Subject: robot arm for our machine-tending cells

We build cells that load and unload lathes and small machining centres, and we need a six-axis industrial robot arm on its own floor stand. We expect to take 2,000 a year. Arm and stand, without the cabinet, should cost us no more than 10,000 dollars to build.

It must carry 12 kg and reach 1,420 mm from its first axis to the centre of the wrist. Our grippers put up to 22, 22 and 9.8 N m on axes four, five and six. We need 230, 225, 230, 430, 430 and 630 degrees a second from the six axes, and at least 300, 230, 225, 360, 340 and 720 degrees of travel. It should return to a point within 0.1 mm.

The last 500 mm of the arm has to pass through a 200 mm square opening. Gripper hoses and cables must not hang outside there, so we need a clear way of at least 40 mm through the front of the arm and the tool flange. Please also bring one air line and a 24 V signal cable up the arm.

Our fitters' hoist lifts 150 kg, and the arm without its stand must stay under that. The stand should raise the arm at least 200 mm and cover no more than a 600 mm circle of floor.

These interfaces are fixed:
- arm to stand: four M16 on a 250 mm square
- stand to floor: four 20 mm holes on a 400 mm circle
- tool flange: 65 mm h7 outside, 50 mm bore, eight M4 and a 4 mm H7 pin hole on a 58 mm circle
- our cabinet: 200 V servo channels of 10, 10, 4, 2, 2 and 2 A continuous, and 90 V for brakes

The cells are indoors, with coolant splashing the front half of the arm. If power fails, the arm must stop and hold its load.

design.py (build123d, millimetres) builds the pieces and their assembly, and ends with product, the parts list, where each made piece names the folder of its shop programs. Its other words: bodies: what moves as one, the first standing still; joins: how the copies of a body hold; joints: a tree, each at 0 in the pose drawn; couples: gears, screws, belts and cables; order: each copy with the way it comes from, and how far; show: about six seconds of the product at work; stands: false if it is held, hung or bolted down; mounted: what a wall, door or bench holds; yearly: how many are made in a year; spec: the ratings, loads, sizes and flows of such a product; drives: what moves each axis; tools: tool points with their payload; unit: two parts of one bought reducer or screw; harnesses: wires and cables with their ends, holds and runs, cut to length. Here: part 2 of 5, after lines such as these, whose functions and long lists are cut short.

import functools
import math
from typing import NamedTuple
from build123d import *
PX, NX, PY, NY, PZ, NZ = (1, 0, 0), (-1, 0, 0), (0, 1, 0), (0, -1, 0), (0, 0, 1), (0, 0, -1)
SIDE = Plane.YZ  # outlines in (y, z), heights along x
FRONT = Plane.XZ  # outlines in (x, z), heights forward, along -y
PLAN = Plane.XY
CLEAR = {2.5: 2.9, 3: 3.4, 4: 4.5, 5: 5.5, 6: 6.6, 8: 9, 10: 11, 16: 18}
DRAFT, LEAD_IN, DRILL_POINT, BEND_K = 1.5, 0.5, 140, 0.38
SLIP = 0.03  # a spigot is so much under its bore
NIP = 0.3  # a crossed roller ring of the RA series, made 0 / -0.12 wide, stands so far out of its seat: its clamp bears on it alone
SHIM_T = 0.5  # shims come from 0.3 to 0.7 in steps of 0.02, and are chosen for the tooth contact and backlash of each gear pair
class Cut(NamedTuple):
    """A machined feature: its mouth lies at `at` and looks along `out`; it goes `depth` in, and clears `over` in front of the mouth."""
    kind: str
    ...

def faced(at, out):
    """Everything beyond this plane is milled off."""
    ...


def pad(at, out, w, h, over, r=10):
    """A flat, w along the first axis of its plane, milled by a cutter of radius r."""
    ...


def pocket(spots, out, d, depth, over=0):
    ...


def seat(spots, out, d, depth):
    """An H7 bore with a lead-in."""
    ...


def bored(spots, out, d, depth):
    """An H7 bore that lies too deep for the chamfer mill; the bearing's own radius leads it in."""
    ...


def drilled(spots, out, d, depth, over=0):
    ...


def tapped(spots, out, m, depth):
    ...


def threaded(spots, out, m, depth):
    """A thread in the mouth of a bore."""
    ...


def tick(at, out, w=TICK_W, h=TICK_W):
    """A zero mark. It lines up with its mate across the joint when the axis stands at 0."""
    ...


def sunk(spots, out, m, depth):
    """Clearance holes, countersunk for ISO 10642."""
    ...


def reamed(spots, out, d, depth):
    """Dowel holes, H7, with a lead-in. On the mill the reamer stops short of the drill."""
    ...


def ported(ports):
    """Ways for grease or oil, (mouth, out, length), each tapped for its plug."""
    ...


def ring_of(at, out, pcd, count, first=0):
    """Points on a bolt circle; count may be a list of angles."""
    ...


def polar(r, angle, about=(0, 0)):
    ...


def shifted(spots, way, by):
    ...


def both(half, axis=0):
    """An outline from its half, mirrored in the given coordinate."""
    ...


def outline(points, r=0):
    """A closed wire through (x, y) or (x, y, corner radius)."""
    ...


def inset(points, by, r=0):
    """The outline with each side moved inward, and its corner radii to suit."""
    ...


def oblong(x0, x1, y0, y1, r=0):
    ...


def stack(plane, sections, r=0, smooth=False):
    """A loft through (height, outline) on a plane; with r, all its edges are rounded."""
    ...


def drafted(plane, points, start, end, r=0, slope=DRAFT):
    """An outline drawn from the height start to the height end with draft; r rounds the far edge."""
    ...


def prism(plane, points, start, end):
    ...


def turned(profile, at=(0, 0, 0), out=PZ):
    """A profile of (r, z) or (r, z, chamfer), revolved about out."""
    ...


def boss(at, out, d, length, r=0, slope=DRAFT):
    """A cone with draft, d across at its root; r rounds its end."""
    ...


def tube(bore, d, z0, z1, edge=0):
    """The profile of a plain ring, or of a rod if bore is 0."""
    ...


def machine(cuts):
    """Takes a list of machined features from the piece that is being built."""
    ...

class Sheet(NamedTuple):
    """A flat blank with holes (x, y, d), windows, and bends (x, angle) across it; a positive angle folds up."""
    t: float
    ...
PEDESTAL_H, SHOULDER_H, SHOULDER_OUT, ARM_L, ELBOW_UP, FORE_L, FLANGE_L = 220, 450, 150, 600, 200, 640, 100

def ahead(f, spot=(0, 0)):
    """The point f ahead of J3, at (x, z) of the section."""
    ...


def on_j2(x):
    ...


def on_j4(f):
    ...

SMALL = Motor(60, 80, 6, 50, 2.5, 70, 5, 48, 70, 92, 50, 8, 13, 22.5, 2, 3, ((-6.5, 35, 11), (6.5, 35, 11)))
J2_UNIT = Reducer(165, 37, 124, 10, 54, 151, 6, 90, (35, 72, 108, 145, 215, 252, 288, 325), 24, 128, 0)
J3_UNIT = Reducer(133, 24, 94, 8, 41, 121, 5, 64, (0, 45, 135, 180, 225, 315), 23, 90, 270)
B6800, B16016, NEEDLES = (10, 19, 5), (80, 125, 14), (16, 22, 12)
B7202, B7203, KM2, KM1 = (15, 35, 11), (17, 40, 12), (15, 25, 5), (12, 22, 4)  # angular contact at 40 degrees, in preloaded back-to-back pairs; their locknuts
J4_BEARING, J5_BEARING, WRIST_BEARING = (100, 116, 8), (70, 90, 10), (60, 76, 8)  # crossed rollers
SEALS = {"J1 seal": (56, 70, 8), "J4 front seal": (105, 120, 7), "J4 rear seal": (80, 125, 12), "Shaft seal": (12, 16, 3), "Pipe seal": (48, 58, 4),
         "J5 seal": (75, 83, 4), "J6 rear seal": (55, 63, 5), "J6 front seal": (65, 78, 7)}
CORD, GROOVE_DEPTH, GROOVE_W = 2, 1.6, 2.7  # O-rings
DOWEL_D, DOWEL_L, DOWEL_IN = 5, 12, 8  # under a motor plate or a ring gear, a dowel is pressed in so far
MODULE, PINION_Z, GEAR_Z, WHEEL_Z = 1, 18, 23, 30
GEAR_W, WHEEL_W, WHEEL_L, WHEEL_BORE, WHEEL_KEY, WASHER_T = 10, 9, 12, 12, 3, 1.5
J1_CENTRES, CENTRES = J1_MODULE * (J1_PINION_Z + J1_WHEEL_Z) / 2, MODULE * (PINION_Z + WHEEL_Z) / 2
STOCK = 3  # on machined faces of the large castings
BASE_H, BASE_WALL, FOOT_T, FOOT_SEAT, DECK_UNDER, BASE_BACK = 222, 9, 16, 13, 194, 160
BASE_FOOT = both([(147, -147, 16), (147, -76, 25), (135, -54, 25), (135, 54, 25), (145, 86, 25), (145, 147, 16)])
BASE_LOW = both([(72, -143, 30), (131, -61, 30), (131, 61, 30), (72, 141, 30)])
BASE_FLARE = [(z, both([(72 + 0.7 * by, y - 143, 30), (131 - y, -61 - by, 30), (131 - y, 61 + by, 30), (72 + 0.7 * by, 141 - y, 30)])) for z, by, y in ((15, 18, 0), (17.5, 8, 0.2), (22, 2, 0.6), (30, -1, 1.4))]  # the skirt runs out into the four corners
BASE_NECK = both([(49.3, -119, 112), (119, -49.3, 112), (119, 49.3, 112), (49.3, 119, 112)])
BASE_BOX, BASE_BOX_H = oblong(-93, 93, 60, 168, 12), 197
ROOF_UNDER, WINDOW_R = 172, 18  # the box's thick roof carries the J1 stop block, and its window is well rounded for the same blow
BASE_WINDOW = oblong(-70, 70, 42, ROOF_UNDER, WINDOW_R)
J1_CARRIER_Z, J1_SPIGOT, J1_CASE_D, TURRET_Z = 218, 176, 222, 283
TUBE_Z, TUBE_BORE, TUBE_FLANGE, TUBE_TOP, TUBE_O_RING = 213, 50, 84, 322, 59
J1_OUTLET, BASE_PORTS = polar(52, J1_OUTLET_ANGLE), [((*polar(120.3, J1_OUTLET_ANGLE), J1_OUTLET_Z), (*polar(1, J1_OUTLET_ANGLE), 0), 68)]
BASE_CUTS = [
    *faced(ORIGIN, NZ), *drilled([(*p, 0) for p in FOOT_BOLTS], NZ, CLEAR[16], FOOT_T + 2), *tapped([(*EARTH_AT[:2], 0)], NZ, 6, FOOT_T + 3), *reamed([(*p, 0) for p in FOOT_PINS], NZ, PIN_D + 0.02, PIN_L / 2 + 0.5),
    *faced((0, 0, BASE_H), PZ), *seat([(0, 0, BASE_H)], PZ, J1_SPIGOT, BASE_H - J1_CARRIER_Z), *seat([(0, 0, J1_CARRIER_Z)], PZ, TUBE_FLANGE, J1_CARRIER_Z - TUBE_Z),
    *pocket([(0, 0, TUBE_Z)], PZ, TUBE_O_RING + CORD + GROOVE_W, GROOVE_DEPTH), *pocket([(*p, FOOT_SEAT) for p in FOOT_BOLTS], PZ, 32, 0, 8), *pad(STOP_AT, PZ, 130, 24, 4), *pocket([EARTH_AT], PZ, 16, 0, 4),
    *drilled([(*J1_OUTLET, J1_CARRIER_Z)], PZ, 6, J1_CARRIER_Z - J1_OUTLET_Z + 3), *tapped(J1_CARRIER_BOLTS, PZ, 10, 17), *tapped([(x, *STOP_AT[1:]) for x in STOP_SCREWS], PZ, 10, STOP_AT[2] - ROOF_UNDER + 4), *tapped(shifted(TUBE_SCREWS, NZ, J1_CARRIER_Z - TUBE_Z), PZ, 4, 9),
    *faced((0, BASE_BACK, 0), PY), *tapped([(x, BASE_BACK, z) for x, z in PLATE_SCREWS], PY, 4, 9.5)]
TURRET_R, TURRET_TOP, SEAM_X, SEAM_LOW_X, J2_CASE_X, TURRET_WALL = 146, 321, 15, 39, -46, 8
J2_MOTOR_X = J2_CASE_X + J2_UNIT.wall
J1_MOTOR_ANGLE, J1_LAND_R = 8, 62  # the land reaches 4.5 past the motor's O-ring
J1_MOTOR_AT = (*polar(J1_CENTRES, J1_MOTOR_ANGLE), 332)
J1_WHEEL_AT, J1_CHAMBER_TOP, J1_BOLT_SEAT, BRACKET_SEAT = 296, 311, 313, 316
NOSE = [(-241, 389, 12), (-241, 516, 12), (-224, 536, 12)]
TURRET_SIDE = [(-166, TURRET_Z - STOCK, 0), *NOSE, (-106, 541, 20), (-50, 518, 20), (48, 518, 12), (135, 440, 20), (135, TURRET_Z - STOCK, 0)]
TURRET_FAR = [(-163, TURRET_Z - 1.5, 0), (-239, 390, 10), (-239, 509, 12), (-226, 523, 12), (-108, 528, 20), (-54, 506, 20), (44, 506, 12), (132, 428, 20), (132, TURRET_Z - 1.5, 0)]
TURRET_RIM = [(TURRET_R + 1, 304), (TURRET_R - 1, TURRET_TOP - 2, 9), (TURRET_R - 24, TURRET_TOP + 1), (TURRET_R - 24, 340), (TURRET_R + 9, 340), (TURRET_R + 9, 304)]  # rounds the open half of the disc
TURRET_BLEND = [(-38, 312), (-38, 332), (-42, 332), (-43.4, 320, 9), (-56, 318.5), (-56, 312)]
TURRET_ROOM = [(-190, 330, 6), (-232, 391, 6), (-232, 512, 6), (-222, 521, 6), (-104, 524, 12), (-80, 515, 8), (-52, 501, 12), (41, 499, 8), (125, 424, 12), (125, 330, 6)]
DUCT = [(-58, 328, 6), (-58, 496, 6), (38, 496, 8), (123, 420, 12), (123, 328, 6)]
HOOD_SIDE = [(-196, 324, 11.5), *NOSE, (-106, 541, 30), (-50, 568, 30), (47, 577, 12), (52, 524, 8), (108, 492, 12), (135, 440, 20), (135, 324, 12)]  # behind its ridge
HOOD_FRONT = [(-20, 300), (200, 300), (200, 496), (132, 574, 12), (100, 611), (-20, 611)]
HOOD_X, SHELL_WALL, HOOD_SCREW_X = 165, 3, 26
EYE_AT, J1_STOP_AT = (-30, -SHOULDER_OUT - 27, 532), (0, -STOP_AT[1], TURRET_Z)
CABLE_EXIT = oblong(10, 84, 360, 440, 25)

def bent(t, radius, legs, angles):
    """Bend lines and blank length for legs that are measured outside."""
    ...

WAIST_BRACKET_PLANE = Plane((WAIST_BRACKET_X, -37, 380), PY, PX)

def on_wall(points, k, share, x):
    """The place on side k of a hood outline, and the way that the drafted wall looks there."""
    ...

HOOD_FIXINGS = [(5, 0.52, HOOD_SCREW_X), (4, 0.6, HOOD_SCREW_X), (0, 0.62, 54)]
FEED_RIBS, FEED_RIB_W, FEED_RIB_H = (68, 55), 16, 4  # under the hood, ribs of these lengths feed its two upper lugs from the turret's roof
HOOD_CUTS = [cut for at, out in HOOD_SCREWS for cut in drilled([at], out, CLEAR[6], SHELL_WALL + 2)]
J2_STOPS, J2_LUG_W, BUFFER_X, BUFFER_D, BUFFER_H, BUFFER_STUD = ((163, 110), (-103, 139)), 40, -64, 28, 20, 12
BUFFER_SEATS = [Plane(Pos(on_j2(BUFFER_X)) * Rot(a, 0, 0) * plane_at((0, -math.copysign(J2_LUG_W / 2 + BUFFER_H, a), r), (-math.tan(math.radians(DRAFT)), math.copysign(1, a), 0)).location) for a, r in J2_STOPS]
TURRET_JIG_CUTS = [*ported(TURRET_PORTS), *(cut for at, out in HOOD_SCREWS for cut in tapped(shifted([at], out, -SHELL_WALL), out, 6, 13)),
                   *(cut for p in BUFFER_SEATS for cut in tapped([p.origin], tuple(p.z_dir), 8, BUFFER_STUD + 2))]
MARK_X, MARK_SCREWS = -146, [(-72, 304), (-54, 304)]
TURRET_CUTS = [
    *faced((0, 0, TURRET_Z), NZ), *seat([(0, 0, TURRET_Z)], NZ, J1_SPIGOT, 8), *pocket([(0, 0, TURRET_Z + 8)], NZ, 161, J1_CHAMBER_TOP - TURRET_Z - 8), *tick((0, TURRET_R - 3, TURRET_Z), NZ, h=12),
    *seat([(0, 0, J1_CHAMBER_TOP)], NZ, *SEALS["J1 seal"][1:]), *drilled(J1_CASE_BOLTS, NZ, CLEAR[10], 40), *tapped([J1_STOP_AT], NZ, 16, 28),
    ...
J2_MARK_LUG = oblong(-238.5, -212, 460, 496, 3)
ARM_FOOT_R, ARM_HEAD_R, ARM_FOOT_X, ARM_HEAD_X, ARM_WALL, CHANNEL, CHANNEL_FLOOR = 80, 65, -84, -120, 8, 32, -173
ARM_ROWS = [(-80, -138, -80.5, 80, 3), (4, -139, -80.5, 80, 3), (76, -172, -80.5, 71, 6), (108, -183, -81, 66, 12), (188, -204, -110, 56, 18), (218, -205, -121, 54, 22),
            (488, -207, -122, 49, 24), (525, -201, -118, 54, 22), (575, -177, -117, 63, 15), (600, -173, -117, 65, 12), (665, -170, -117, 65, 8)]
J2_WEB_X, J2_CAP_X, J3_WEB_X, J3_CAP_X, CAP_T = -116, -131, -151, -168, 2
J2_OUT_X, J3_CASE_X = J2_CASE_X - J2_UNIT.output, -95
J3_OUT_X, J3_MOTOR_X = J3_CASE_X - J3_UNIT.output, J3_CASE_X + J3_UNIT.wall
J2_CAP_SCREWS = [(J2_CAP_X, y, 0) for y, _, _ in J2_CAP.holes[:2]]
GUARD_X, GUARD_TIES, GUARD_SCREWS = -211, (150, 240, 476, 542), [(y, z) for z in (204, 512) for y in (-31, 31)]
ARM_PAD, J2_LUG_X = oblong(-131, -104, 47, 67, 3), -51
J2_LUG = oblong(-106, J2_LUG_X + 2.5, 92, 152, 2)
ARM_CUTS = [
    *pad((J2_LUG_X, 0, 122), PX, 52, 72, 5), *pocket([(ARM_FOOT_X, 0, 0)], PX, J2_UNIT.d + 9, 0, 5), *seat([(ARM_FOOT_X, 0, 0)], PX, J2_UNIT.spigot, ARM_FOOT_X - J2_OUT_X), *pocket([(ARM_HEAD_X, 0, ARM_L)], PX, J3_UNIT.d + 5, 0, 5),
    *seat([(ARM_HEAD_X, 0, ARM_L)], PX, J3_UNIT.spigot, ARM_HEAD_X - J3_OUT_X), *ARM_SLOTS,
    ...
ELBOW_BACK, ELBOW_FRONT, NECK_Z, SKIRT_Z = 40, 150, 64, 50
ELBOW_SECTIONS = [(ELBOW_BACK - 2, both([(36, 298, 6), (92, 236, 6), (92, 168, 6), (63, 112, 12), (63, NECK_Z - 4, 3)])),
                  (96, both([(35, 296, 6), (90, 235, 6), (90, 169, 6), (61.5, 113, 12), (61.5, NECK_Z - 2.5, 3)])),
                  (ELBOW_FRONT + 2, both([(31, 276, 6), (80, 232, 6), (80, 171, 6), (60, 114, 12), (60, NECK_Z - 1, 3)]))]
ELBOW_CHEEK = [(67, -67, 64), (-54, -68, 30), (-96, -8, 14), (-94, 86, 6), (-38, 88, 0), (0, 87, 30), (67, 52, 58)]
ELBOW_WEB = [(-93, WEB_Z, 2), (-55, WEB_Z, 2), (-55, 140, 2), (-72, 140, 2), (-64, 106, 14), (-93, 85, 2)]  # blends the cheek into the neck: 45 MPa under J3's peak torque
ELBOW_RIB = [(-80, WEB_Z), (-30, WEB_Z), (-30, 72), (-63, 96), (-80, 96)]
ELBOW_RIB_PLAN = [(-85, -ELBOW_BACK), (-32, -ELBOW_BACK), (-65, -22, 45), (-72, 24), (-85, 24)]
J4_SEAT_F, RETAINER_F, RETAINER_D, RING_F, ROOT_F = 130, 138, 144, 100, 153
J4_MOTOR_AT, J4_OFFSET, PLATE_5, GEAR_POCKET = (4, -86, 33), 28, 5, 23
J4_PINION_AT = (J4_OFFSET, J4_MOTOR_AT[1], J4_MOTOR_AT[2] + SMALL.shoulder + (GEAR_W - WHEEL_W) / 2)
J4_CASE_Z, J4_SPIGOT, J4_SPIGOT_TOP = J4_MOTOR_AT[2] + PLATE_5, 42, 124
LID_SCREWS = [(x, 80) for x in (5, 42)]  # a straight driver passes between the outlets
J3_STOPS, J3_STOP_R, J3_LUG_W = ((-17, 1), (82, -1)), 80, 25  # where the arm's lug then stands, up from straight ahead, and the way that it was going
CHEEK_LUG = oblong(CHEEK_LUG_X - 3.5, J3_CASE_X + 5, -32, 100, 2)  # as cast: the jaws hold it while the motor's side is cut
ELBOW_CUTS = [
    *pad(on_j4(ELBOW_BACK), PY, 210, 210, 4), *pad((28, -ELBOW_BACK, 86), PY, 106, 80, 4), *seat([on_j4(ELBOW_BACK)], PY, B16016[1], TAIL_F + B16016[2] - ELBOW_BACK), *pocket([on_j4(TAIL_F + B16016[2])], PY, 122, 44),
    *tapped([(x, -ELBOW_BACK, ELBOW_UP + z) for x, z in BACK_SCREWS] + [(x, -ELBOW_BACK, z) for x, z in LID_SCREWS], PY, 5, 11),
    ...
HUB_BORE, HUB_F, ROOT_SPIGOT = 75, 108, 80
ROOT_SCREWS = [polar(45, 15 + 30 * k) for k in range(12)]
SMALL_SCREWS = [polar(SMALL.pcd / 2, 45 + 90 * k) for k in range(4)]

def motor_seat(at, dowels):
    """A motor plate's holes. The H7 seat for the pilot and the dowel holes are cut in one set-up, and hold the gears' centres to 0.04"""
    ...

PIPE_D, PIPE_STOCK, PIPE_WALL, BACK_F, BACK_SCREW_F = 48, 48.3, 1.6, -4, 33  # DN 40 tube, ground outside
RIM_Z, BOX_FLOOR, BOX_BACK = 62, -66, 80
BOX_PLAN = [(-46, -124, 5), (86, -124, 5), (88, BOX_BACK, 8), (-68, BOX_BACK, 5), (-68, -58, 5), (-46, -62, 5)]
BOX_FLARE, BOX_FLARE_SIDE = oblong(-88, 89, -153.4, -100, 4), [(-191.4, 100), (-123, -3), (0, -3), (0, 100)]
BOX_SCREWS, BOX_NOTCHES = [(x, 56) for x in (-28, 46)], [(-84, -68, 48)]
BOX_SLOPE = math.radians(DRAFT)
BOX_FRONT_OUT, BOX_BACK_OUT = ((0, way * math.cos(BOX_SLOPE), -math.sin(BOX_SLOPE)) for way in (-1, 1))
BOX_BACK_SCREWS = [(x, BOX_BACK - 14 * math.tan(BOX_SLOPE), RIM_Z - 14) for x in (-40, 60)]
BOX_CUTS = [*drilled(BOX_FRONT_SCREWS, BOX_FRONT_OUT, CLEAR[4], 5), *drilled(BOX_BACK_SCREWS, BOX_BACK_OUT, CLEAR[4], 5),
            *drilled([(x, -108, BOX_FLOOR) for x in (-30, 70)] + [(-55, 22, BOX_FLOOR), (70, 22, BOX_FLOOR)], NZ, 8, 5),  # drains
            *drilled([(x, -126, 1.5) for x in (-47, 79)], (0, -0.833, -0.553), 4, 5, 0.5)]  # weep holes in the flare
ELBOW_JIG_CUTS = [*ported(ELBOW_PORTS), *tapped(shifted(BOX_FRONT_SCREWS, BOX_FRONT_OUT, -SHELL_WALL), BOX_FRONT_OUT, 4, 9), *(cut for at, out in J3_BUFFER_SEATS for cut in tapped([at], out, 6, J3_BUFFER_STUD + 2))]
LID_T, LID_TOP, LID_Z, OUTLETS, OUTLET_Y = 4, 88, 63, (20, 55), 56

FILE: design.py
LID_PLANE = Plane((0, -ELBOW_BACK, LID_TOP), NZ, PY)
LID_BENDS, LID_L = bent(LID_T, LID_T, (LID_TOP - LID_Z + LID_T, ELBOW_BACK + BOX_BACK - SHELL_WALL, 24), (90, -90 - DRAFT))
LID = Sheet(LID_T, [(0, -78, 3), (LID_L, -78, 3), (LID_L, 60, 3), (96, 60, 3), (96, 8, 8), (0, 8, 3)], [(LID_TOP - z, -x, CLEAR[5]) for x, z in LID_SCREWS], (), LID_BENDS, LID_T)
LID_CUTS = [*tapped([LID_PLANE.to_local_coords(Vector(x, OUTLET_Y, LID_Z)) for x in OUTLETS], NX, 12, LID_T + 2),
            *tapped([LID_PLANE.to_local_coords(Vector(p)) for p in shifted(BOX_BACK_SCREWS, BOX_BACK_OUT, -SHELL_WALL)], (math.sin(BOX_SLOPE), 0, math.cos(BOX_SLOPE)), 4, LID_T + 2)]

# Forearm and its motor cover: f, and the half outline in (x, z)
JOINT_F, FORE_WALL, COVER_X, CHEEK_X, FORE_INSIDE = 420, 8, -62, -102, 48.3
FORE_FULL = [(51, 22, 30), (22, 58.4, 30), (0, 59, 0), (-77, 57, 12), (CHEEK_X, 32, 12)]
FORE_ROWS = [(170, [(51, 22, 30), (22, 56, 30), (0, 56.6, 0), (-68, 54.8, 12), (-86, 30, 12)]), (178, [(51, 22, 30), (22, 57.5, 30), (0, 58.1, 0), (-74, 56.2, 12), (-95, 32, 12)]),
             (205, FORE_FULL), (385, FORE_FULL), (JOINT_F + 3.5, [(34, 15, 22), (3, 56, 3), (0, 58, 0), (-77, 57, 12), (CHEEK_X, 32, 12)])]
FORE_ROOM = [(180, 44), (383, 44), (JOINT_F - FORE_WALL - 2, 29)]  # f, and how far the room reaches in +x
GASKET_T, FOAM_T = 0.8, 1.3  # as they are squeezed
COVER_F, COVER_SEAT_X, COVER_FACE_X = (170, JOINT_F - FORE_WALL - FOAM_T), -68, COVER_X - GASKET_T
COVER_SCREWS = [(-f, z) for f in (230, 270, 310, 350, 390) for z in (-53.5, 53.5)]
COVER_GASKET = Sheet(1, both([(-171.7, 54.8, 1), (-180, 56.5), (-205, 57.2), (-411.9, 57.2), (-411.9, 48.6), (-179, 48.6, 3)], 1), [(*p, CLEAR[4]) for p in COVER_SCREWS])
COVER_SEAL = Sheet(2, [*both([(COVER_FACE_X, 57.2), (-77, 56.8, 12), (CHEEK_X + 0.2, 32, 12)], 1), *both([(COVER_FACE_X, -48.6), (-79, -48.2, 4), (-96, -30, 9)], 1)])  # closed-cell foam on the cover's front end
DOWELS = [(-20, 42), (-20, -42)]  # they set the mesh of the spur gears across the joint to the wrist
# Axes in the forearm, as (x, z)
J5_PINION, J6_PINION = (-77.5, -24), (-79.5, 20)
J5_ANGLE, SHAFT_ANGLE, J6_ANGLE = 48, 27, 261
J5_MOTOR, LONG_SHAFT = polar(CENTRES, J5_ANGLE, J5_PINION), polar(CENTRES, SHAFT_ANGLE, J6_PINION)
J6_MOTOR = polar(MODULE * GEAR_Z, J6_ANGLE, LONG_SHAFT)
J5_MOTOR_F, J6_MOTOR_F = JOINT_F - FORE_WALL, 276
FRONT_GEAR_F, REAR_GEAR_F = J5_MOTOR_F + SMALL.shoulder, J6_MOTOR_F + SMALL.shoulder
WHEEL_F, J6_CASE_F, SPACER_L = FRONT_GEAR_F + (GEAR_W - WHEEL_W) / 2, J6_MOTOR_F + PLATE_5, 4
REAR_BEARING_F, FRONT_BEARING_F = REAR_GEAR_F + GEAR_W + SPACER_L, FRONT_GEAR_F - SPACER_L - B6800[2]
SHAFT_SEAT, (_, SHAFT_SEAL_D, SHAFT_SEAL_W) = B6800[1] - 0.005, SEALS["Shaft seal"]  # K6: the outer rings are lightly pressed in to their shoulders, and the coupling takes up the length between them
REAR_SEAL_F, FRONT_SEAL_F, J6_CASE_TOP = REAR_BEARING_F + B6800[2], FRONT_BEARING_F - SHAFT_SEAL_W, 313
LEDGE_X, EAR_X, EAR_Z, J6_CASE_Z = -32, -39, 41, FORE_INSIDE - 2.1  # the case stands 2 clear of the cast walls round it
J6_CASE_SCREWS, J6_PLATE_DOWELS = [(-318, z) for z in (-EAR_Z, EAR_Z)], [(-77, 39), (-40, 41)]
J6_CASE_DOWELS, J6_CASE_PORTS = [(-327, EAR_Z), (-292, -EAR_Z)], [((-91.7, -299, z), NX, length) for z, length in ((2, 20), (25, 24))]  # grease in and out, under the motor cover
J6_CASE_EDGE = [(-30, -J6_CASE_Z, 0), (-30, J6_CASE_Z, 0), (-79, J6_CASE_Z, 4), (-92, 34, 4), (-92, -23, 6), (-42, -23, 4), (-42, -J6_CASE_Z, 2)]
J6_PLATE = Sheet(PLATE_5, [(LEDGE_X, -23, 4), (LEDGE_X, J6_CASE_Z, 3), *J6_CASE_EDGE[2:5]], [(*J6_MOTOR, SMALL.pilot - 2)])
J6_PLATE_CUTS = motor_seat(J6_MOTOR, J6_PLATE_DOWELS)
J6_CASE_CUTS = [
    *faced(ahead(J6_CASE_F), PY), *pocket([ahead(J6_CASE_F, p) for p in (J6_MOTOR, LONG_SHAFT)], PY, 26.5, GEAR_POCKET), *seat([ahead(J6_CASE_F + GEAR_POCKET, LONG_SHAFT)], PY, SHAFT_SEAT, REAR_SEAL_F - J6_CASE_F - GEAR_POCKET),
    *seat([ahead(REAR_SEAL_F, LONG_SHAFT)], PY, SHAFT_SEAL_D, SHAFT_SEAL_W), *drilled([ahead(REAR_SEAL_F + SHAFT_SEAL_W, LONG_SHAFT)], PY, 13, 4),
    *tapped([ahead(J6_CASE_F, (x + J6_MOTOR[0], z + J6_MOTOR[1])) for x, z in SMALL_SCREWS], PY, SMALL.screw, 11), *reamed([ahead(J6_CASE_F, p) for p in J6_PLATE_DOWELS], PY, DOWEL_D, DOWEL_IN),
    *faced((LEDGE_X, 0, 0), PX), *drilled([(LEDGE_X, *p) for p in J6_CASE_SCREWS], PX, CLEAR[4], 12), *reamed([(LEDGE_X, *p) for p in J6_CASE_DOWELS], PX, DOWEL_D + 0.02, 12),
    *pocket([(EAR_X, *p) for p in J6_CASE_SCREWS], NX, 8, 0, 5)]
WRIST_BOLTS, WRIST_INNER_BOLTS, WRIST_FLANGE_T = [(-8, 38), (-8, -38), (-33, 45), (-33, -45)], [(-76, 43), (-66.5, -43.7)], 12
BUSH_D, COLLAR_D, COLLAR_T, PIPE_END_F = 54, 58, 2, JOINT_F + 10
FOREARM_CUTS = [
    *pad((COVER_X, -J5_MOTOR_F + 135, 0), NX, 270, 150, 42), *pad((-30.5, -J5_MOTOR_F + 10, J5_MOTOR[1]), NX, 20, SMALL.frame + 22, 31.5),
    *[c for p in J6_CASE_SCREWS for c in pad((LEDGE_X, p[0] + 11, math.copysign(38.2, p[1])), NX, 76, 20, 3)], *reamed([(LEDGE_X, *p) for p in J6_CASE_DOWELS], NX, DOWEL_D, DOWEL_L / 2),
    *tapped([(COVER_X, *p) for p in COVER_SCREWS], NX, 4, 8), *tapped([(LEDGE_X, *p) for p in J6_CASE_SCREWS], NX, 4, 8.5),
    *faced(ahead(ROOT_F), PY), *seat([ahead(ROOT_F)], PY, ROOT_SPIGOT, 4), *tapped([ahead(ROOT_F, p) for p in ROOT_SCREWS], PY, 5, 13.5), *tick(ahead(ROOT_F, (55, 0)), PY, 6),
    *faced(ahead(JOINT_F), NY), *pocket([ahead(JOINT_F)], NY, COLLAR_D, COLLAR_T), *seat([ahead(JOINT_F - COLLAR_T)], NY, BUSH_D, FORE_WALL + 1),
    *reamed([ahead(JOINT_F, p) for p in DOWELS], NY, DOWEL_D, DOWEL_L / 2), *seat([ahead(JOINT_F, J5_MOTOR)], NY, SMALL.pilot, FORE_WALL + 1), *seat([ahead(JOINT_F, LONG_SHAFT)], NY, SHAFT_SEAT, JOINT_F - FRONT_BEARING_F),
    *seat([ahead(FRONT_BEARING_F, LONG_SHAFT)], NY, SHAFT_SEAL_D, SHAFT_SEAL_W), *drilled([ahead(FRONT_SEAL_F, LONG_SHAFT)], NY, 14.5, 5), *drilled([ahead(JOINT_F, p) for p in WRIST_INNER_BOLTS], NY, CLEAR[5], FORE_WALL + 1),
    *tapped([ahead(JOINT_F, (x + J5_MOTOR[0], z + J5_MOTOR[1])) for x, z in SMALL_SCREWS], NY, SMALL.screw, FORE_WALL + 2), *tapped([ahead(JOINT_F, p) for p in WRIST_BOLTS], NY, 6, 13)]
MOTOR_COVER_CUTS = [*faced((COVER_FACE_X, 0, 0), PX), *pad((CHEEK_X - 1, -COVER_F[1] - 10, 0), PX, 20, 150, 42), *drilled([(COVER_FACE_X, *p) for p in COVER_SCREWS], PX, CLEAR[4], 7),
                    *(cut for y, z in COVER_SCREWS for cut in pad((COVER_SEAT_X, y, z + math.copysign(3, z)), NX, 8, 14, 25, 4))]
BUSH = [(PIPE_D / 2 + 0.2, 335, 1.5), (BUSH_D / 2 - 0.3, 335, 0.5), (BUSH_D / 2 - 0.3, JOINT_F - 11), (BUSH_D / 2 + 0.05, JOINT_F - 10),
        (BUSH_D / 2 + 0.05, JOINT_F - COLLAR_T), *tube(PIPE_D + 0.4, COLLAR_D - 0.4, JOINT_F - COLLAR_T, JOINT_F)[1:]]  # the pipe's seal in the wrist traps its collar, and the wrist cables are tied to its tail
SPACER = tube(B6800[0] + 0.1, 13, 0, SPACER_L, 0.2)
# A split coupling joins the stub shaft of the gear case to the long shaft. With it off, the J6 motor and its case lift out through the cover, and the J5 motor can be drawn back
COUPLING_D, COUPLING_L, COUPLING_F, COUPLING_SLIT, COUPLING_SEAT = 20, 25, 327.5, 0.8, 2.6
COUPLING_SCREWS = [(COUPLING_SEAT, y, COUPLING_F + f) for f in (-6.5, 6.5) for y in (-6.7, 6.7)]
SHAFT_END_R, SHAFT_ENDS, COUPLED = SMALL.shaft / 2 - 0.01, (REAR_GEAR_F + 0.5, FRONT_GEAR_F + GEAR_W - 0.5), COUPLING_L / 2 + 0.5
STUB_SHAFT = [(0, SHAFT_ENDS[0]), (SHAFT_END_R, SHAFT_ENDS[0], 0.3), (SHAFT_END_R, REAR_GEAR_F + GEAR_W + 0.5), (5, REAR_GEAR_F + GEAR_W + 0.5, 0.3), (5, REAR_SEAL_F), (5.7, REAR_SEAL_F), (6, REAR_SEAL_F + 0.7),
              (6, COUPLING_F - COUPLED, 0.3), (SHAFT_END_R, COUPLING_F - COUPLED), (SHAFT_END_R, COUPLING_F - 0.5, 0.3), (0, COUPLING_F - 0.5)]
SHAFT = [(0, COUPLING_F + 0.5), (SHAFT_END_R, COUPLING_F + 0.5, 0.3), (SHAFT_END_R, COUPLING_F + COUPLED), (6, COUPLING_F + COUPLED, 0.3), (6, FRONT_BEARING_F - 0.7), (5.7, FRONT_BEARING_F), (5, FRONT_BEARING_F),
         (5, FRONT_GEAR_F - 0.5, 0.3), (SHAFT_END_R, FRONT_GEAR_F - 0.5), (SHAFT_END_R, SHAFT_ENDS[1], 0.3), (0, SHAFT_ENDS[1])]
SHAFT_KEYS = [(2.8, 0, f) for f in (SHAFT_ENDS[0] + GEAR_W / 2, SHAFT_ENDS[1] - GEAR_W / 2, COUPLING_F - COUPLED / 2, COUPLING_F + COUPLED / 2)]
STUB_CUTS, SHAFT_CUTS = ([c for p in SHAFT_KEYS[k::2] for c in pad(p, PX, SMALL.key, 6, 2, SMALL.key / 2)] for k in (0, 1))
STUB_JIG_CUTS, SHAFT_JIG_CUTS = tapped([(0, 0, SHAFT_ENDS[0])], NZ, 3, 7.5), tapped([(0, 0, SHAFT_ENDS[1])], PZ, 3, 7.5)

# Wrist. Along J5, u runs from the wrist centre out to the cover; along J6, w runs to the flange.
WRIST_BACK, CHEEK_U, COVER_U, CROWN_U, COVER_SEAT_U = FORE_L - JOINT_F, 49, 98, 106, 102
CHEEK = both([(-56, 22, 18), (-24, 56, 25), (47, 56, 14), (80, 28, 10)], 1)
CHEEK_RIM = inset(CHEEK, 1.2)
CHEEK_ROWS = [(20, 53, 93), (82, 53.5, 102), (WRIST_BACK + 4, 57.6, 102)]  # y, half height, outer u
CHAMBER_D, CHAMBER_U, NEEDLE_Y, NEEDLE_GRIP = 91, 66, 46, 0.04  # the drawn cups are pressed into R7 bores
# The J5 bearing goes in from the inner side, and the clamp ring holds it against the chamber's floor. Its rings are ground to 0 / -0.01 in width.
# An emergency stop of J5 and J6 together loads it with 13 kN, under half of its static rating
J5_SEAT_U, J5_FACE_U, J5_NIP, J5_O_RING, CLAMP_RING_D = 53, 54.5, 0.1, 93, 111
J5_CLAMP_U, CLAMP_RIM_U = J5_SEAT_U + J5_BEARING[2], J5_FACE_U - J5_NIP
GEAR_FLOOR_Y = FORE_L - WHEEL_F - WHEEL_L
# A wrist pinion runs in needles beside its head. Its thrust, 4.5 kN at peak torque, goes into a pair of angular bearings, which a locknut clamps on the shaft and a ring nut in the housing
RING_NUT_M, RING_NUT_THREAD, RING_NUT_L = 36, 8, 10
RING_NUT = [(14, 0, 0.3), (RING_NUT_M / 2, 0, 0.6), (RING_NUT_M / 2, RING_NUT_THREAD - 0.7), (17.3, RING_NUT_THREAD), (17.3, RING_NUT_L, 0.3), (14, RING_NUT_L, 0.3)]
RING_NUT_CUTS = [cut for k in range(4) for cut in pad((*polar(16, 90 * k), 2), NZ, *(12, 4)[::(-1) ** k], 2, 2)]  # for a face spanner
THRUST_BEARINGS_Z = WHEEL_L + RING_NUT_L, WHEEL_L + RING_NUT_L + B7202[2]  # along the pinion
PINION_SEAT_Y = GEAR_FLOOR_Y - RING_NUT_L - 2 * B7202[2] - SHIM_T
WRIST_COVER_SCREWS = both([(-48, 19), (-18, 48), (44, 46), (66, 29)], 1)
OIL_PLUGS, SIGHT_GLASS = [(50, -5), (-22, 30), (-38, 0), (-22, -32)], (8, 29)
CLAMP_SCREWS = [polar(51.3, 7.5 + 15 * k) for k in range(24)]  # they hold the halves of the J5 bearing's outer ring together
WRIST_DRAINS = [(CHEEK_X + 1.5, 208, z) for z in (-28, 28)]  # drain and vent of the spur gears' rooms


def behind(y, spot=(0, 0)):
    """The point y behind the wrist centre, at (x, z) of the section."""
    return spot[0], y, spot[1]


PINIONS = (J5_PINION, J6_PINION)
WRIST_CUTS = [
    *pad((-COVER_U, 5, 0), NX, 150, 140, 8), *pocket([(-COVER_U, 0, 0)], NX, CHAMBER_D, COVER_U - CHAMBER_U), *pocket(WRIST_DRAINS, NX, 13, 0, 2.5),
    *tapped([(-COVER_U, *p) for p in WRIST_COVER_SCREWS], NX, 4, 7), *pocket([(-COVER_U, *OIL_PLUGS[0])], NX, 13, 5),  # the rear plug's way into the chamber
    *pad((-CHEEK_U, 25, 0), PX, 180, 130, 3), *pad((-42, WRIST_BACK - WRIST_FLANGE_T - 10, 0), PX, 20, 140, 80), *pocket([(-J5_FACE_U, -12, 0)], PX, CLAMP_RING_D + 25, 0, 8),
    *seat([(-J5_FACE_U, 0, 0)], PX, J5_BEARING[1], J5_CLAMP_U - J5_FACE_U), *pocket([(-J5_CLAMP_U, 0, 0)], PX, 83, CHAMBER_U - J5_CLAMP_U + 1),
    *faced(behind(WRIST_BACK), PY), *pocket([behind(WRIST_BACK, p) for p in PINIONS], PY, RING_NUT_M + 0.5, WRIST_BACK - GEAR_FLOOR_Y),
    *pocket([behind(WRIST_BACK, p) for p in (J5_MOTOR, LONG_SHAFT)], PY, 23, 20), *pocket([behind(WRIST_BACK)], PY, PIPE_D + 2, WRIST_FLANGE_T + 1), *seat([behind(WRIST_BACK)], PY, *SEALS["Pipe seal"][1:]),
    *bored([behind(GEAR_FLOOR_Y, p) for p in PINIONS], PY, B7202[1], GEAR_FLOOR_Y - PINION_SEAT_Y), *threaded([behind(GEAR_FLOOR_Y, p) for p in PINIONS], PY, RING_NUT_M, RING_NUT_THREAD + 1.5),
    *bored([behind(PINION_SEAT_Y, p) for p in PINIONS], PY, NEEDLES[1] - NEEDLE_GRIP, PINION_SEAT_Y - NEEDLE_Y), *(cut for d, depth in ((NEEDLES[1] - 0.5, 1), (17, 16)) for cut in pocket([behind(NEEDLE_Y, p) for p in PINIONS], PY, d, depth)),
    *drilled([behind(WRIST_BACK, p) for p in WRIST_BOLTS], PY, CLEAR[6], WRIST_FLANGE_T + 1), *reamed([behind(WRIST_BACK, p) for p in DOWELS], PY, DOWEL_D + 0.02, DOWEL_L / 2 + 1),
    *tapped([behind(WRIST_BACK, p) for p in WRIST_INNER_BOLTS], PY, 5, 13.5)]
WRIST_JIG_CUTS = tapped([(-J5_FACE_U, *p) for p in CLAMP_SCREWS], PX, 3, 8) + tapped(WRIST_DRAINS, NX, 6, 8)
WRIST_COVER_CUTS = [*faced((-COVER_U - GASKET_T, 0, 0), PX), *drilled([(-COVER_U - GASKET_T, *p) for p in WRIST_COVER_SCREWS], PX, CLEAR[4], 6),
                    *pocket([(-COVER_SEAT_U, *p) for p in WRIST_COVER_SCREWS], NX, 8, 0, 6), *pocket([(1 - CROWN_U, *p) for p in OIL_PLUGS], NX, 13, 0, 2), *pocket([(1 - CROWN_U, *SIGHT_GLASS)], NX, 25, 0, 2),
                    *tapped([(1 - CROWN_U, *p) for p in OIL_PLUGS], NX, 6, 10), *tapped([(1 - CROWN_U, *SIGHT_GLASS)], NX, 16, 12)]
GASKET_WINDOW = [(-45.5, -45.5, 45), (-45.5, 45.5, 45), (18.5, 45.5, 45), (60, -OIL_PLUGS[0][1], 6), (23, -45.5, 45)]
GASKET = Sheet(1, CHEEK_RIM, [(*p, CLEAR[4]) for p in WRIST_COVER_SCREWS], [GASKET_WINDOW])
CLAMP_RING = [(SEALS["J5 seal"][1] / 2, CHEEK_U, 0.4), (CLAMP_RING_D / 2, CHEEK_U, 0.5), (CLAMP_RING_D / 2, CLAMP_RIM_U, 0.3), (J5_BEARING[1] / 2 + SLIP / 2, CLAMP_RIM_U, 0.3),
              (J5_BEARING[1] / 2 + SLIP / 2, J5_SEAT_U), (SEALS["J5 seal"][1] / 2, J5_SEAT_U)]
CLAMP_RING_CUTS = [Cut("groove", (0, 0, J5_FACE_U - GROOVE_DEPTH), PZ, (J5_O_RING + CORD - GROOVE_W, J5_O_RING + CORD + GROOVE_W), 0, GROOVE_DEPTH - J5_NIP),
                   *sunk([(*p, CHEEK_U) for p in CLAMP_SCREWS], NZ, 3, 6), *tick((-53, 0, CHEEK_U), NZ, 8)]
SHIM = Sheet(SHIM_T, B7202[1] - 0.4, [(0, 0, 28)])
CASING_U, CASING_IN_U, CASING_TOP_W, CASING_W, BEVEL_POCKET, BEVEL_R, BEVEL_TOE, BEVEL_Z = 43, 25.5, 20, 62, 80, 38, 32.8, 38
BEVEL_TIP_R, BEVEL_FLOOR, BEVEL_GROOVE, J6_SEAL_W = 38.75, 35, (60, 31), 22  # the teeth run in a groove of this bore and floor, clear of the J6 seal's seat
BEVEL_BEARINGS_U, J5_WEB_U, J6_WEB_U = (42, 55.5), 67.5, 86  # the bearings' lines of contact meet the shaft under its two gears
BEVEL_RIB_U = BEVEL_BEARINGS_U[0] + B7203[2]
SPLINE_GRIP, BEVEL_END_U = 0.02, J6_WEB_U + KM1[2] + 2  # the J6 ring gear is pressed onto its spline, tight on the flanks, and clamped by a locknut: it has no play
J5_HUB_U, J5_LAND_R = J5_CLAMP_U - 0.02, SEALS["J5 seal"][0] / 2  # the hub is faced 0.02 short of the bearing's inner ring, and the ring gear's shim bears on the ring alone
J5_HUB = [(37.5, CASING_U - 2), (BEVEL_POCKET / 2 - SLIP / 2, CASING_U - 2, 0.4), (BEVEL_POCKET / 2 - SLIP / 2, CASING_U), (49, CASING_U), (49, CHEEK_U - 0.6, 0.4),
          (J5_LAND_R, CHEEK_U - 0.6), (J5_LAND_R, J5_SEAT_U - 1), (J5_LAND_R - 0.3, J5_SEAT_U), (J5_BEARING[0] / 2, J5_SEAT_U), (J5_BEARING[0] / 2, J5_HUB_U, 0.4),
          (20, J5_HUB_U, 0.4), (20, BEVEL_BEARINGS_U[1]), (17.5, BEVEL_BEARINGS_U[1]), (17.5, BEVEL_RIB_U), (20, BEVEL_RIB_U), (20, CASING_U, 0.4), (37.5, CASING_U)]
RING_HOLES, CASING_SCREWS = [polar(29, 22.5 * k) for k in range(16)], [polar(44.7, a) for a in (-22, 10, 42, 74, 106, 138, 170, 202)]
RING_DOWELS, RING_SCREWS = RING_HOLES[::8], RING_HOLES[1:8] + RING_HOLES[9:]  # the screws hold 160 N m by friction in oil; the dowels alone bear the peak torque at 75 MPa
J5_HUB_CUTS = [*tapped([(*p, J5_HUB_U) for p in RING_SCREWS], PZ, 4, 9.5), *reamed([(*p, J5_HUB_U) for p in RING_DOWELS], PZ, DOWEL_D, DOWEL_IN),
               *tapped([(y, -z, CHEEK_U - 0.6) for y, z in CASING_SCREWS], PZ, 4, 7), *tick((0, 49, CHEEK_U - 0.6), PZ, h=6)]
J5_SHIM = Sheet(SHIM_T, 78, [(0, 0, B7203[1] + 0.3), *((*p, DOWEL_D + 0.3) for p in RING_HOLES)])
J6_SPIGOT, J6_O_RING, J6_LEDGE_W, J6_SPIGOT_W = 82, 78.5, 54.5, 57
J6_GROOVE = J6_SPIGOT - 2 * GROOVE_DEPTH, 58.5, 58.5 + GROOVE_W
CASING_PLAN = both([(-CASING_U - 3, 50.5, 3), (21, 50.5, 8), (49, 22, 8)], 1)
CASING_LUGS = [(17.5, y, -54) for y in (-42.5, 42.5)]  # posts on the two outer corners
CASING_ROWS = [(-CASING_W - 2, 51), (22, 49), (52, 24)]  # z, half width of the upright plate
J6_SCREWS, CASING_SEAT_U = [polar(44.7, 30 + 60 * k) for k in range(6)], 32

CASING_CUTS = [*faced((0, 0, -CASING_W), NZ), *seat([(0, 0, -CASING_W)], NZ, J6_SPIGOT, CASING_W - J6_LEDGE_W), *pocket([(0, 0, -J6_LEDGE_W)], NZ, BEVEL_POCKET - 1, J6_LEDGE_W - BEVEL_GROOVE[1]),
               *seat([(0, 0, -BEVEL_GROOVE[1])], NZ, SEALS["J6 rear seal"][1], BEVEL_GROOVE[1] - J6_SEAL_W), *pocket([(0, 0, -J6_SEAL_W)], NZ, 57, 4), *tapped([(*p, -CASING_W) for p in J6_SCREWS], NZ, 3, 8),
               *faced((-CASING_U, 0, 0), NX), *seat([(-CASING_U, 0, 0)], NX, BEVEL_POCKET, CASING_U - BEVEL_FLOOR),
               Cut("groove", (-BEVEL_GROOVE[1], 0, 0), NX, (BEVEL_GROOVE[0], BEVEL_POCKET - 0.6), 0, BEVEL_FLOOR - BEVEL_GROOVE[1]), *drilled([(-CASING_U, *p) for p in CASING_SCREWS], NX, CLEAR[4], 13),
               *pocket([(-CASING_SEAT_U, *p) for p in CASING_SCREWS], PX, 7.5, 0, 8)]
J6_SEAT_W, J6_FLANGE_W, J6_END_W, BEVEL_SEAT = 74, 69, 90, 58
J6_HOUSING = [(38, J6_SPIGOT_W + NIP, 0.4), (J6_SPIGOT / 2 - SLIP / 2, J6_SPIGOT_W + NIP, 0.4), (J6_SPIGOT / 2 - SLIP / 2, CASING_W + NIP), (48, CASING_W + NIP, 0.4),
              (48, J6_FLANGE_W, 0.4), (41.5, J6_FLANGE_W), (41.5, J6_END_W, 0.8), (39, J6_END_W, 0.4), (39, J6_END_W - 7.5), (35, J6_END_W - 7.5), (35, J6_SEAT_W), (38, J6_SEAT_W)]
J6_HOUSING_CUTS = drilled([(*p, CASING_W + NIP) for p in J6_SCREWS], NZ, CLEAR[3], 8) + tick((0, 42, J6_END_W), PZ, h=4.5)
J6_CLAMP_W = J6_SEAT_W - WRIST_BEARING[2]
J6_RING = [(35, J6_LEDGE_W, 0.3), (J6_SPIGOT / 2 - SLIP / 2, J6_LEDGE_W, 0.3), (J6_SPIGOT / 2 - SLIP / 2, J6_SPIGOT_W), (37.9, J6_SPIGOT_W),
           (37.9, J6_CLAMP_W, 0.3), (35, J6_CLAMP_W, 0.3)]  # the housing's screws draw the bearing against it, with no shim between
# The bevel wheel is pressed onto the sleeve, H6/s5, which holds 140 N m at the least; its key alone would bear the peak torque at 70 MPa.
# The locknut clamps it, its shim and the bearing's inner ring against the sleeve's shoulder
BEVEL_GRIP, BEVEL_SEAT_W, BEVEL_BACK_W, BEVEL_HUB = 0.05, 40.5, J6_CLAMP_W - SHIM_T, 67
J6_SHIM = Sheet(SHIM_T, BEVEL_HUB, [(0, 0, BEVEL_SEAT + 0.3)])
SLEEVE_THREAD = (57, 1, 28, 38.5)  # diameter, pitch, from, to
NUT_D, NUT_ENDS = 61.4, (29, 37)  # slimmer than a catalogue nut, to lie inside the wheel's teeth
NUT_CUTS = [cut for k in range(4) for cut in pad((*polar(29.5, 90 * k), NUT_ENDS[0] + 2), NZ, *(12, 4)[::(-1) ** k], 2, 2)]  # for a face spanner
SLEEVE = [(25, CASING_TOP_W, 0.8), (26.8, CASING_TOP_W), (27.5, CASING_TOP_W + 2), (27.5, SLEEVE_THREAD[2] - 0.5), (SLEEVE_THREAD[0] / 2, SLEEVE_THREAD[2] + 0.5), (SLEEVE_THREAD[0] / 2, BEVEL_SEAT_W - 1),
          (BEVEL_SEAT / 2, BEVEL_SEAT_W), (BEVEL_SEAT / 2, J6_CLAMP_W + 0.3), (30, J6_CLAMP_W + 0.3, 0.4), (30, J6_SEAT_W), (32.5, J6_SEAT_W), (32.5, FLANGE_L - 1.5), (32, FLANGE_L), (25, FLANGE_L, 0.6)]
SLEEVE_KEY, SLEEVE_KEY_L = (BEVEL_SEAT / 2 - 2.3, 0, 52.5), 22
SLEEVE_CUTS = [*tapped(ring_of((0, 0, FLANGE_L), PZ, 58, 8, 22.5), PZ, 4, 8), *reamed([(29, 0, FLANGE_L)], PZ, 4, 6),
               *tick((0, 32.5, FLANGE_L), PZ, h=6), *pad(SLEEVE_KEY, PX, 4, SLEEVE_KEY_L, 3, 2)]


# ---------------------------------------------------------------- castings and mouldings
# Each casting has its outer form and its rooms, which cores or the mould's steel leave; the piece is the form, less the rooms, machined.
# The aluminium castings that carry load are solution treated and aged to T6 before they are machined.

@functools.cache
def base_form():
    with BuildPart() as form:
        add(drafted(PLAN, BASE_FOOT, -STOCK, FOOT_T, 3))
        add(stack(PLAN, [*BASE_FLARE, (207, BASE_NECK), (212, inset(BASE_NECK, 1.8)), (215, inset(BASE_NECK, 5))]))
        add(boss((0, 0, 205), PZ, J1_CASE_D + 2, BASE_H + STOCK - 205))
        add(drafted(PLAN, BASE_BOX, -STOCK, BASE_BOX_H, 6, 1.2) & prism(PLAN, oblong(-100, 100, 0, BASE_BACK + 2.5), -10, BASE_H))
    return form.part


@functools.cache
def base_rooms():
    with BuildPart() as rooms:
        add(stack(PLAN, [(-STOCK - 1, inset(BASE_LOW, BASE_WALL - 1)), (DECK_UNDER - 10, inset(BASE_NECK, BASE_WALL - 2)), (DECK_UNDER, inset(BASE_NECK, BASE_WALL + 8))]))
        add(stack(PLAN, [(-STOCK - 1, oblong(-82, 82, 50, BASE_BACK - 13, 6)), (ROOF_UNDER, oblong(-79, 79, 50, BASE_BACK - 13, 6))]))
        add(prism(FRONT, BASE_WINDOW, -BASE_BACK - 12, -100))
        add(boss((0, 0, DECK_UNDER - 5), PZ, TUBE_BORE + 4, 55))
    return rooms.part


def make_base():
    with BuildPart() as base:
        add(base_form())
        add(base_rooms(), mode=Mode.SUBTRACT)
        machine(BASE_CUTS + ported(BASE_PORTS))
    return base.part


def seam_step():
    """Below the J2 axis the seam between turret and hood steps aside; this is what lies on the hood's side of it."""
    return [(SEAM_X, 620), (SEAM_X, 462), (SEAM_LOW_X, 392), (SEAM_LOW_X, 270), (220, 270), (220, 620)]


@functools.cache
def turret_form():
    low, slope = TURRET_Z - STOCK, math.tan(math.radians(DRAFT))
    with BuildPart() as form:
        with BuildSketch(PLAN.offset(low - 2)):
            with Locations((SEAM_X, 0)):
                Circle(TURRET_R + 0.5)
            Rectangle(2 * TURRET_R - 2, 400, mode=Mode.INTERSECT)
            Circle(TURRET_R)
        extrude(amount=50)
        revolve(SIDE * Face(outline(TURRET_RIM)), Axis.Z, 180, mode=Mode.SUBTRACT)
        add(prism(PLAN, [(-95, -86), (MARK_X - 2, -83, 3), (MARK_X - 2, -39, 3), (-95, -10)], low - 2, low + 48))
        add(prism(FRONT, [(SEAM_X, low - 1.5), (160, low + 1.4), (160, TURRET_TOP - 3), (SEAM_X, TURRET_TOP), (-160, TURRET_TOP - 3.5), (-160, low + 2)], -200, 200), mode=Mode.INTERSECT)
        add(prism(FRONT, TURRET_BLEND, -116, 116))
        upright = stack(SIDE, [(SEAM_X, TURRET_SIDE), (J2_CASE_X + 3, TURRET_FAR)])
        add(upright.fillet(6, [e for e in upright.edges() if e.center().X < J2_CASE_X + 4 and e.center().Z > TURRET_Z]))
        add(drafted(SIDE, [(-104, 500, 0), (-104, 541.5, 0), *HOOD_SIDE[5:9], (135.5, 439, 0), (120, 436, 0), (44, 500, 0)], SEAM_X, SEAM_X - TURRET_WALL, 2))  # closes the hood's raised part
        chin = drafted(SIDE, [(-166, low), NOSE[0], (-241, 470), (-232.5, 470), (-232.5, 420), (-228, 391), (-186, 332), (-120, 332), (-120, low)], SEAM_X, SEAM_LOW_X + 1)
        add(chin - prism(FRONT, seam_step(), 0, 300))
        for (k, share, x), rib in zip(HOOD_FIXINGS, (*FEED_RIBS, 0)):  # lugs under the hood
            at, out = on_wall(HOOD_SIDE, k, share, SEAM_X)
            lug = Plane(at, Vector(0, out[1], out[2]), PX)
            add(drafted(lug, oblong(-SHELL_WALL - 10, -SHELL_WALL, -9, 9, 2), 0, x + 6.3 - SEAM_X))
            if rib:
                add(drafted(lug, oblong(-rib, -SHELL_WALL - 4, -FEED_RIB_W / 2, FEED_RIB_W / 2, 4), 0, FEED_RIB_H, 2, 10))
        x, y, top = J1_MOTOR_AT
        add(drafted(SIDE, oblong(y - 70, y + 70, low - 2.5, top + 6, 7), SEAM_X, x + J1_LAND_R + 1, 2) - prism(SIDE, oblong(y - 80, y + 80, top - 2, top + 20), 0, x - J1_LAND_R))
        add(boss(on_j2(J2_CASE_X + 55), NX, J2_UNIT.d + 5, 55 + STOCK))
        add(drafted(SIDE, oblong(EYE_AT[1] - 14, EYE_AT[1] + 14, 520, EYE_AT[2] + 3, 3), SEAM_X - 4, J2_CASE_X + 4))
        add(drafted(SIDE, J2_MARK_LUG, J2_CASE_X + 14, J2_CASE_X - 3.5, 1.5))
        for seat_plane, length in zip(BUFFER_SEATS, (42, 72)):  # the buffers' lugs stand on the disc
            lug = Plane(seat_plane.origin, (0, -seat_plane.z_dir.Y, -seat_plane.z_dir.Z), NX)
            add(drafted(lug, oblong(-24 * slope, length, -16, 16, 2), -24, BUFFER_D / 2))
    return form.part


@functools.cache
def turret_rooms():
    with BuildPart() as rooms:
        add(drafted(SIDE, TURRET_ROOM, SEAM_X, J2_MOTOR_X + 2, 3))
        add(drafted(SIDE, DUCT, SEAM_X, J2_CASE_X + 3 + TURRET_WALL, 4))
        add(drafted(WAIST_BRACKET_PLANE, oblong(-3, 23, -18, 18, 5), -21, 2), mode=Mode.SUBTRACT)
        add(turned([(0, TURRET_Z - 25), (75, TURRET_Z - 25), (75, J1_CHAMBER_TOP - STOCK, 4), (30, J1_CHAMBER_TOP - STOCK), (30, 345), (0, 345)]))
        add(boss(on_j2(J2_MOTOR_X + 5), NX, 100, 50))
        add(prism(SIDE, CABLE_EXIT, J2_CASE_X - 10, -20))
    return rooms.part


def make_turret():
    with BuildPart() as turret:
        add(turret_form())
        add(turret_rooms(), mode=Mode.SUBTRACT)
        machine(TURRET_CUTS + TURRET_JIG_CUTS)
    return turret.part


@functools.cache
def hood_form(wall=0):
    side = inset(HOOD_SIDE, wall - math.tan(math.radians(DRAFT)))
    return drafted(SIDE, side, SEAM_X - 1, HOOD_X - wall, 7 - wall) & prism(FRONT, inset(HOOD_FRONT, wall), -200, 300)


def hood_openings():
    """What is left open toward the turret: the gap at the seam, and the slot for the J1 motor."""
    x, y, _ = J1_MOTOR_AT
    edge = [(p[0] + 1, p[1]) for p in seam_step()[:4]]
    return [prism(FRONT, [*edge, (0, 270), (0, 620)], 110, 300), prism(SIDE, oblong(-110, 200, 270, 620), 0, SEAM_X + 1), prism(PLAN, [(-20, y - 76), (x + 66, y - 72, 3), (x + 66, y + 72, 3), (-20, y + 76)], 300, 340)]


def make_hood(cuts=HOOD_CUTS):
    with BuildPart() as hood:
        add(hood_form())
        add([hood_form(SHELL_WALL)], mode=Mode.SUBTRACT)
        add(hood_openings(), mode=Mode.SUBTRACT)
        machine(cuts)
    return hood.part


def arm_row(z):
    """The arm's sizes at z, with the knees between the rows eased."""
    def straight(z):
        a, b = next((pair for pair in zip(ARM_ROWS, ARM_ROWS[1:]) if z <= pair[1][0]), ARM_ROWS[-2:])
        return [u + (v - u) * (z - a[0]) / (b[0] - a[0]) for u, v in zip(a[1:], b[1:])]
    return [sum(v) / 5 for v in zip(*(straight(z + k) for k in (-12, -6, 0, 6, 12)))]


@functools.cache
def arm_form():
    def section(z, scale):
        outer, inner, half, edge = arm_row(z)
        half, edge, r = half * scale, max(edge, 5), 5 * scale
        lean = half * math.tan(math.radians(DRAFT))
        return z, both([(outer, 0, 0), (outer + lean, half - 0.22 * edge * scale, 0.6 * r), (outer + lean + 1.1 * edge, half, r), (inner - lean - edge, half, 0.6 * r), (inner - lean, half - edge * scale, 0.6 * r), (inner, 0, 0)], 1)
    arcs = [math.radians(a) for a in (82, 72, 60, 48, 36, 24, 12)]
    return stack(PLAN, [*(section(-ARM_FOOT_R * math.sin(a), math.cos(a)) for a in arcs), *(section(z, 1) for z in range(0, ARM_L + 1, 20)),
                        *(section(ARM_L + ARM_HEAD_R * math.sin(a), math.cos(a)) for a in reversed(arcs))], smooth=True)


@functools.cache
def arm_rooms():
    """The cable channel on the outer side, the hollow behind it, and the recesses for the bolts."""
    def channel(z):
        outer, _, half, _ = arm_row(z)
        return z, oblong(-240, min(outer + CHANNEL, CHANNEL_FLOOR if z > 300 else 0), 13 - half, half - 13, 6)

    def hollow(z):
        outer, inner, half, edge = arm_row(z)
        x0, x1, y = min(outer + CHANNEL, CHANNEL_FLOOR if z > 300 else 0) + ARM_WALL - 1, min(inner - ARM_WALL - 1, -101), half - ARM_WALL
        return z, both([(x0, y, 4), (x1 - max(edge - 4, 7), y, 4), (x1, y - max(edge - 4, 7), 4)], 1)
    with BuildPart() as rooms:
        add(stack(PLAN, [channel(z) for z in range(40, 581, 30)], smooth=True))
        add(stack(PLAN, [hollow(z) for z in range(74, 540, 31)], smooth=True))
        add(prism(SIDE, oblong(-42, 42, 50, 118, 25), -200, -120))
        add([prism(SIDE, oblong(-16, 16, z - 25, z + 25, 15), -200, -155) for z in (310, 430)])
        add(boss((-240, 0, 0), PX, 130, 238 + J2_WEB_X, 4))
        add(boss((-240, 0, ARM_L), PX, 92, 238 + J3_WEB_X, 4))
        add([boss((J2_WEB_X + 2, y, z), NX, 17, J2_WEB_X - J2_CAP_X + 4) for _, y, z in J2_CAP_SCREWS] + [boss((J3_WEB_X + 2, 0, ARM_L), NX, 17, J3_WEB_X - J3_CAP_X + 4)], mode=Mode.SUBTRACT)
        add(guard_bosses(), mode=Mode.SUBTRACT)
        add([boss((-60, 0, 0), NX, J2_UNIT.spigot - 5, -63 - J2_OUT_X, 3), boss((-96, 0, ARM_L), NX, J3_UNIT.spigot - 5, -99 - J3_OUT_X, 3)])
    return rooms.part


def guard_bosses():
    return [prism(SIDE, oblong(*sorted((y - math.copysign(7, y), y + math.copysign(arm_row(z)[2] - 38, y))), z - 8, z + 8, 6), GUARD_X + 5, -170) + boss((GUARD_X + 6, y, z), NX, 13.5, 8, slope=0) for y, z in GUARD_SCREWS]


@functools.cache
def arm_outside():
    with BuildPart() as form:
        add(arm_form())
        add(guard_bosses())
        add([drafted(FRONT, ARM_PAD, 68 * side, (ARM_FOOT_R - 1) * side, 1.5, 8) for side in (-1, 1)])  # cast datum pads
        add(stack(SIDE, [(x, oblong(-J3_LUG_W / 2 - draft, J3_LUG_W / 2 + draft, *z)) for x, draft, z in ((-126, 0.5, (488, 531)), (-97.5, -0.5, (508, 529)))], 3))  # the J3 stop
        add(stack(FRONT, [(-J2_LUG_W / 2, inset(J2_LUG, 0.5)), (0, J2_LUG), (J2_LUG_W / 2, inset(J2_LUG, 0.5))]))  # the J2 stop
    return form.part


def make_lower_arm():
    with BuildPart() as arm:
        add(arm_outside())
        add(arm_rooms(), mode=Mode.SUBTRACT)
        machine(ARM_CUTS)
    return arm.part


@functools.cache
def elbow_form():
    with BuildPart() as form:
        add(stack(FRONT, ELBOW_SECTIONS))
        add(prism(SIDE, ELBOW_CHEEK, -110, -60) & prism(PLAN, [(J3_CASE_X - 4.5, 2 - ELBOW_BACK), (J3_CASE_X - 1.5, 70), (J3_MOTOR_X + 1, 70), (J3_MOTOR_X + 3, 2 - ELBOW_BACK), (J3_MOTOR_X + 1, -100), (J3_CASE_X - 2.5, -100)], -80, 120))
        add(drafted(FRONT, CHEEK_LUG, ELBOW_BACK - 2, 100) & prism(SIDE, ELBOW_CHEEK, -130, -60))
        add(drafted(FRONT, ELBOW_WEB, ELBOW_BACK - 2, 94, slope=1))
        add(drafted(FRONT, ELBOW_RIB, ELBOW_BACK - 2, -30) & prism(PLAN, ELBOW_RIB_PLAN, 40, 100) & prism(SIDE, ELBOW_CHEEK, -110, 0))
        add(drafted(FRONT, oblong(-58, 58, SKIRT_Z, NECK_Z + 6, 3), ELBOW_FRONT - 14, ELBOW_FRONT + 2))
    return form.part


@functools.cache
def elbow_rooms():
    with BuildPart() as rooms:
        add(turned([(0, 20), (59, 20), (58.5, 112, 3), (55, 112), (55, RETAINER_F + 2.5), (69, RETAINER_F + 2.5, 2), (69.5, 170), (0, 170)], on_j4(0), NY))
        add(boss((*J4_PINION_AT[:2], 40), PZ, J4_SPIGOT - 5, J4_SPIGOT_TOP - 42, 3, 0))
        add(boss((*J4_PINION_AT[:2], 100), PZ, 20, 60, slope=0))
        add(drafted(FRONT, oblong(-46, -2, 82, 111, 7), 20, 134, 2))  # lightens the neck, below the back cover's joint
    return rooms.part


def make_elbow_housing():
    with BuildPart() as housing:
        add(elbow_form())
        add(elbow_rooms(), mode=Mode.SUBTRACT)
        machine(ELBOW_CUTS + ELBOW_JIG_CUTS)
    return housing.part


@functools.cache
def box_form(wall=0):
    past = 2 if wall else 0
    with BuildPart() as form:
        add(drafted(PLAN, inset(BOX_PLAN, wall - past * math.tan(BOX_SLOPE)), RIM_Z + past, BOX_FLOOR + wall))
        add(prism(SIDE, inset([(-200, 100), (-200, -120), (-22, -120), (120, 22), (120, 100)], wall), -100, 100), mode=Mode.INTERSECT)  # bevelled behind the motor
        add(drafted(PLAN, inset(BOX_FLARE, wall - past * math.tan(BOX_SLOPE)), RIM_Z + past, -10) & prism(SIDE, inset(BOX_FLARE_SIDE, wall), -100, 100))
    return form.part


def box_openings():
    """The slot for the J3 motor, the step under the housing's neck, and the notch where the cables go in."""
    return [prism(SIDE, [(-49, -49, 6), (49, -49, 6), (52, 80), (-52, 80)], -80, -58), prism(PLAN, oblong(-70, -40, -106, -45), RIM_Z - 3, 80),
            *(prism(FRONT, [(a + 1, z, 2), (b - 1, z, 2), (b, 80), (a, 80)], 145, 160) for a, b, z in BOX_NOTCHES)]


def make_box_cover(cuts=BOX_CUTS):
    with BuildPart() as cover:
        add(box_form())
        add(box_form(SHELL_WALL), mode=Mode.SUBTRACT)
        add(box_openings(), mode=Mode.SUBTRACT)
        machine(cuts)
    return cover.part
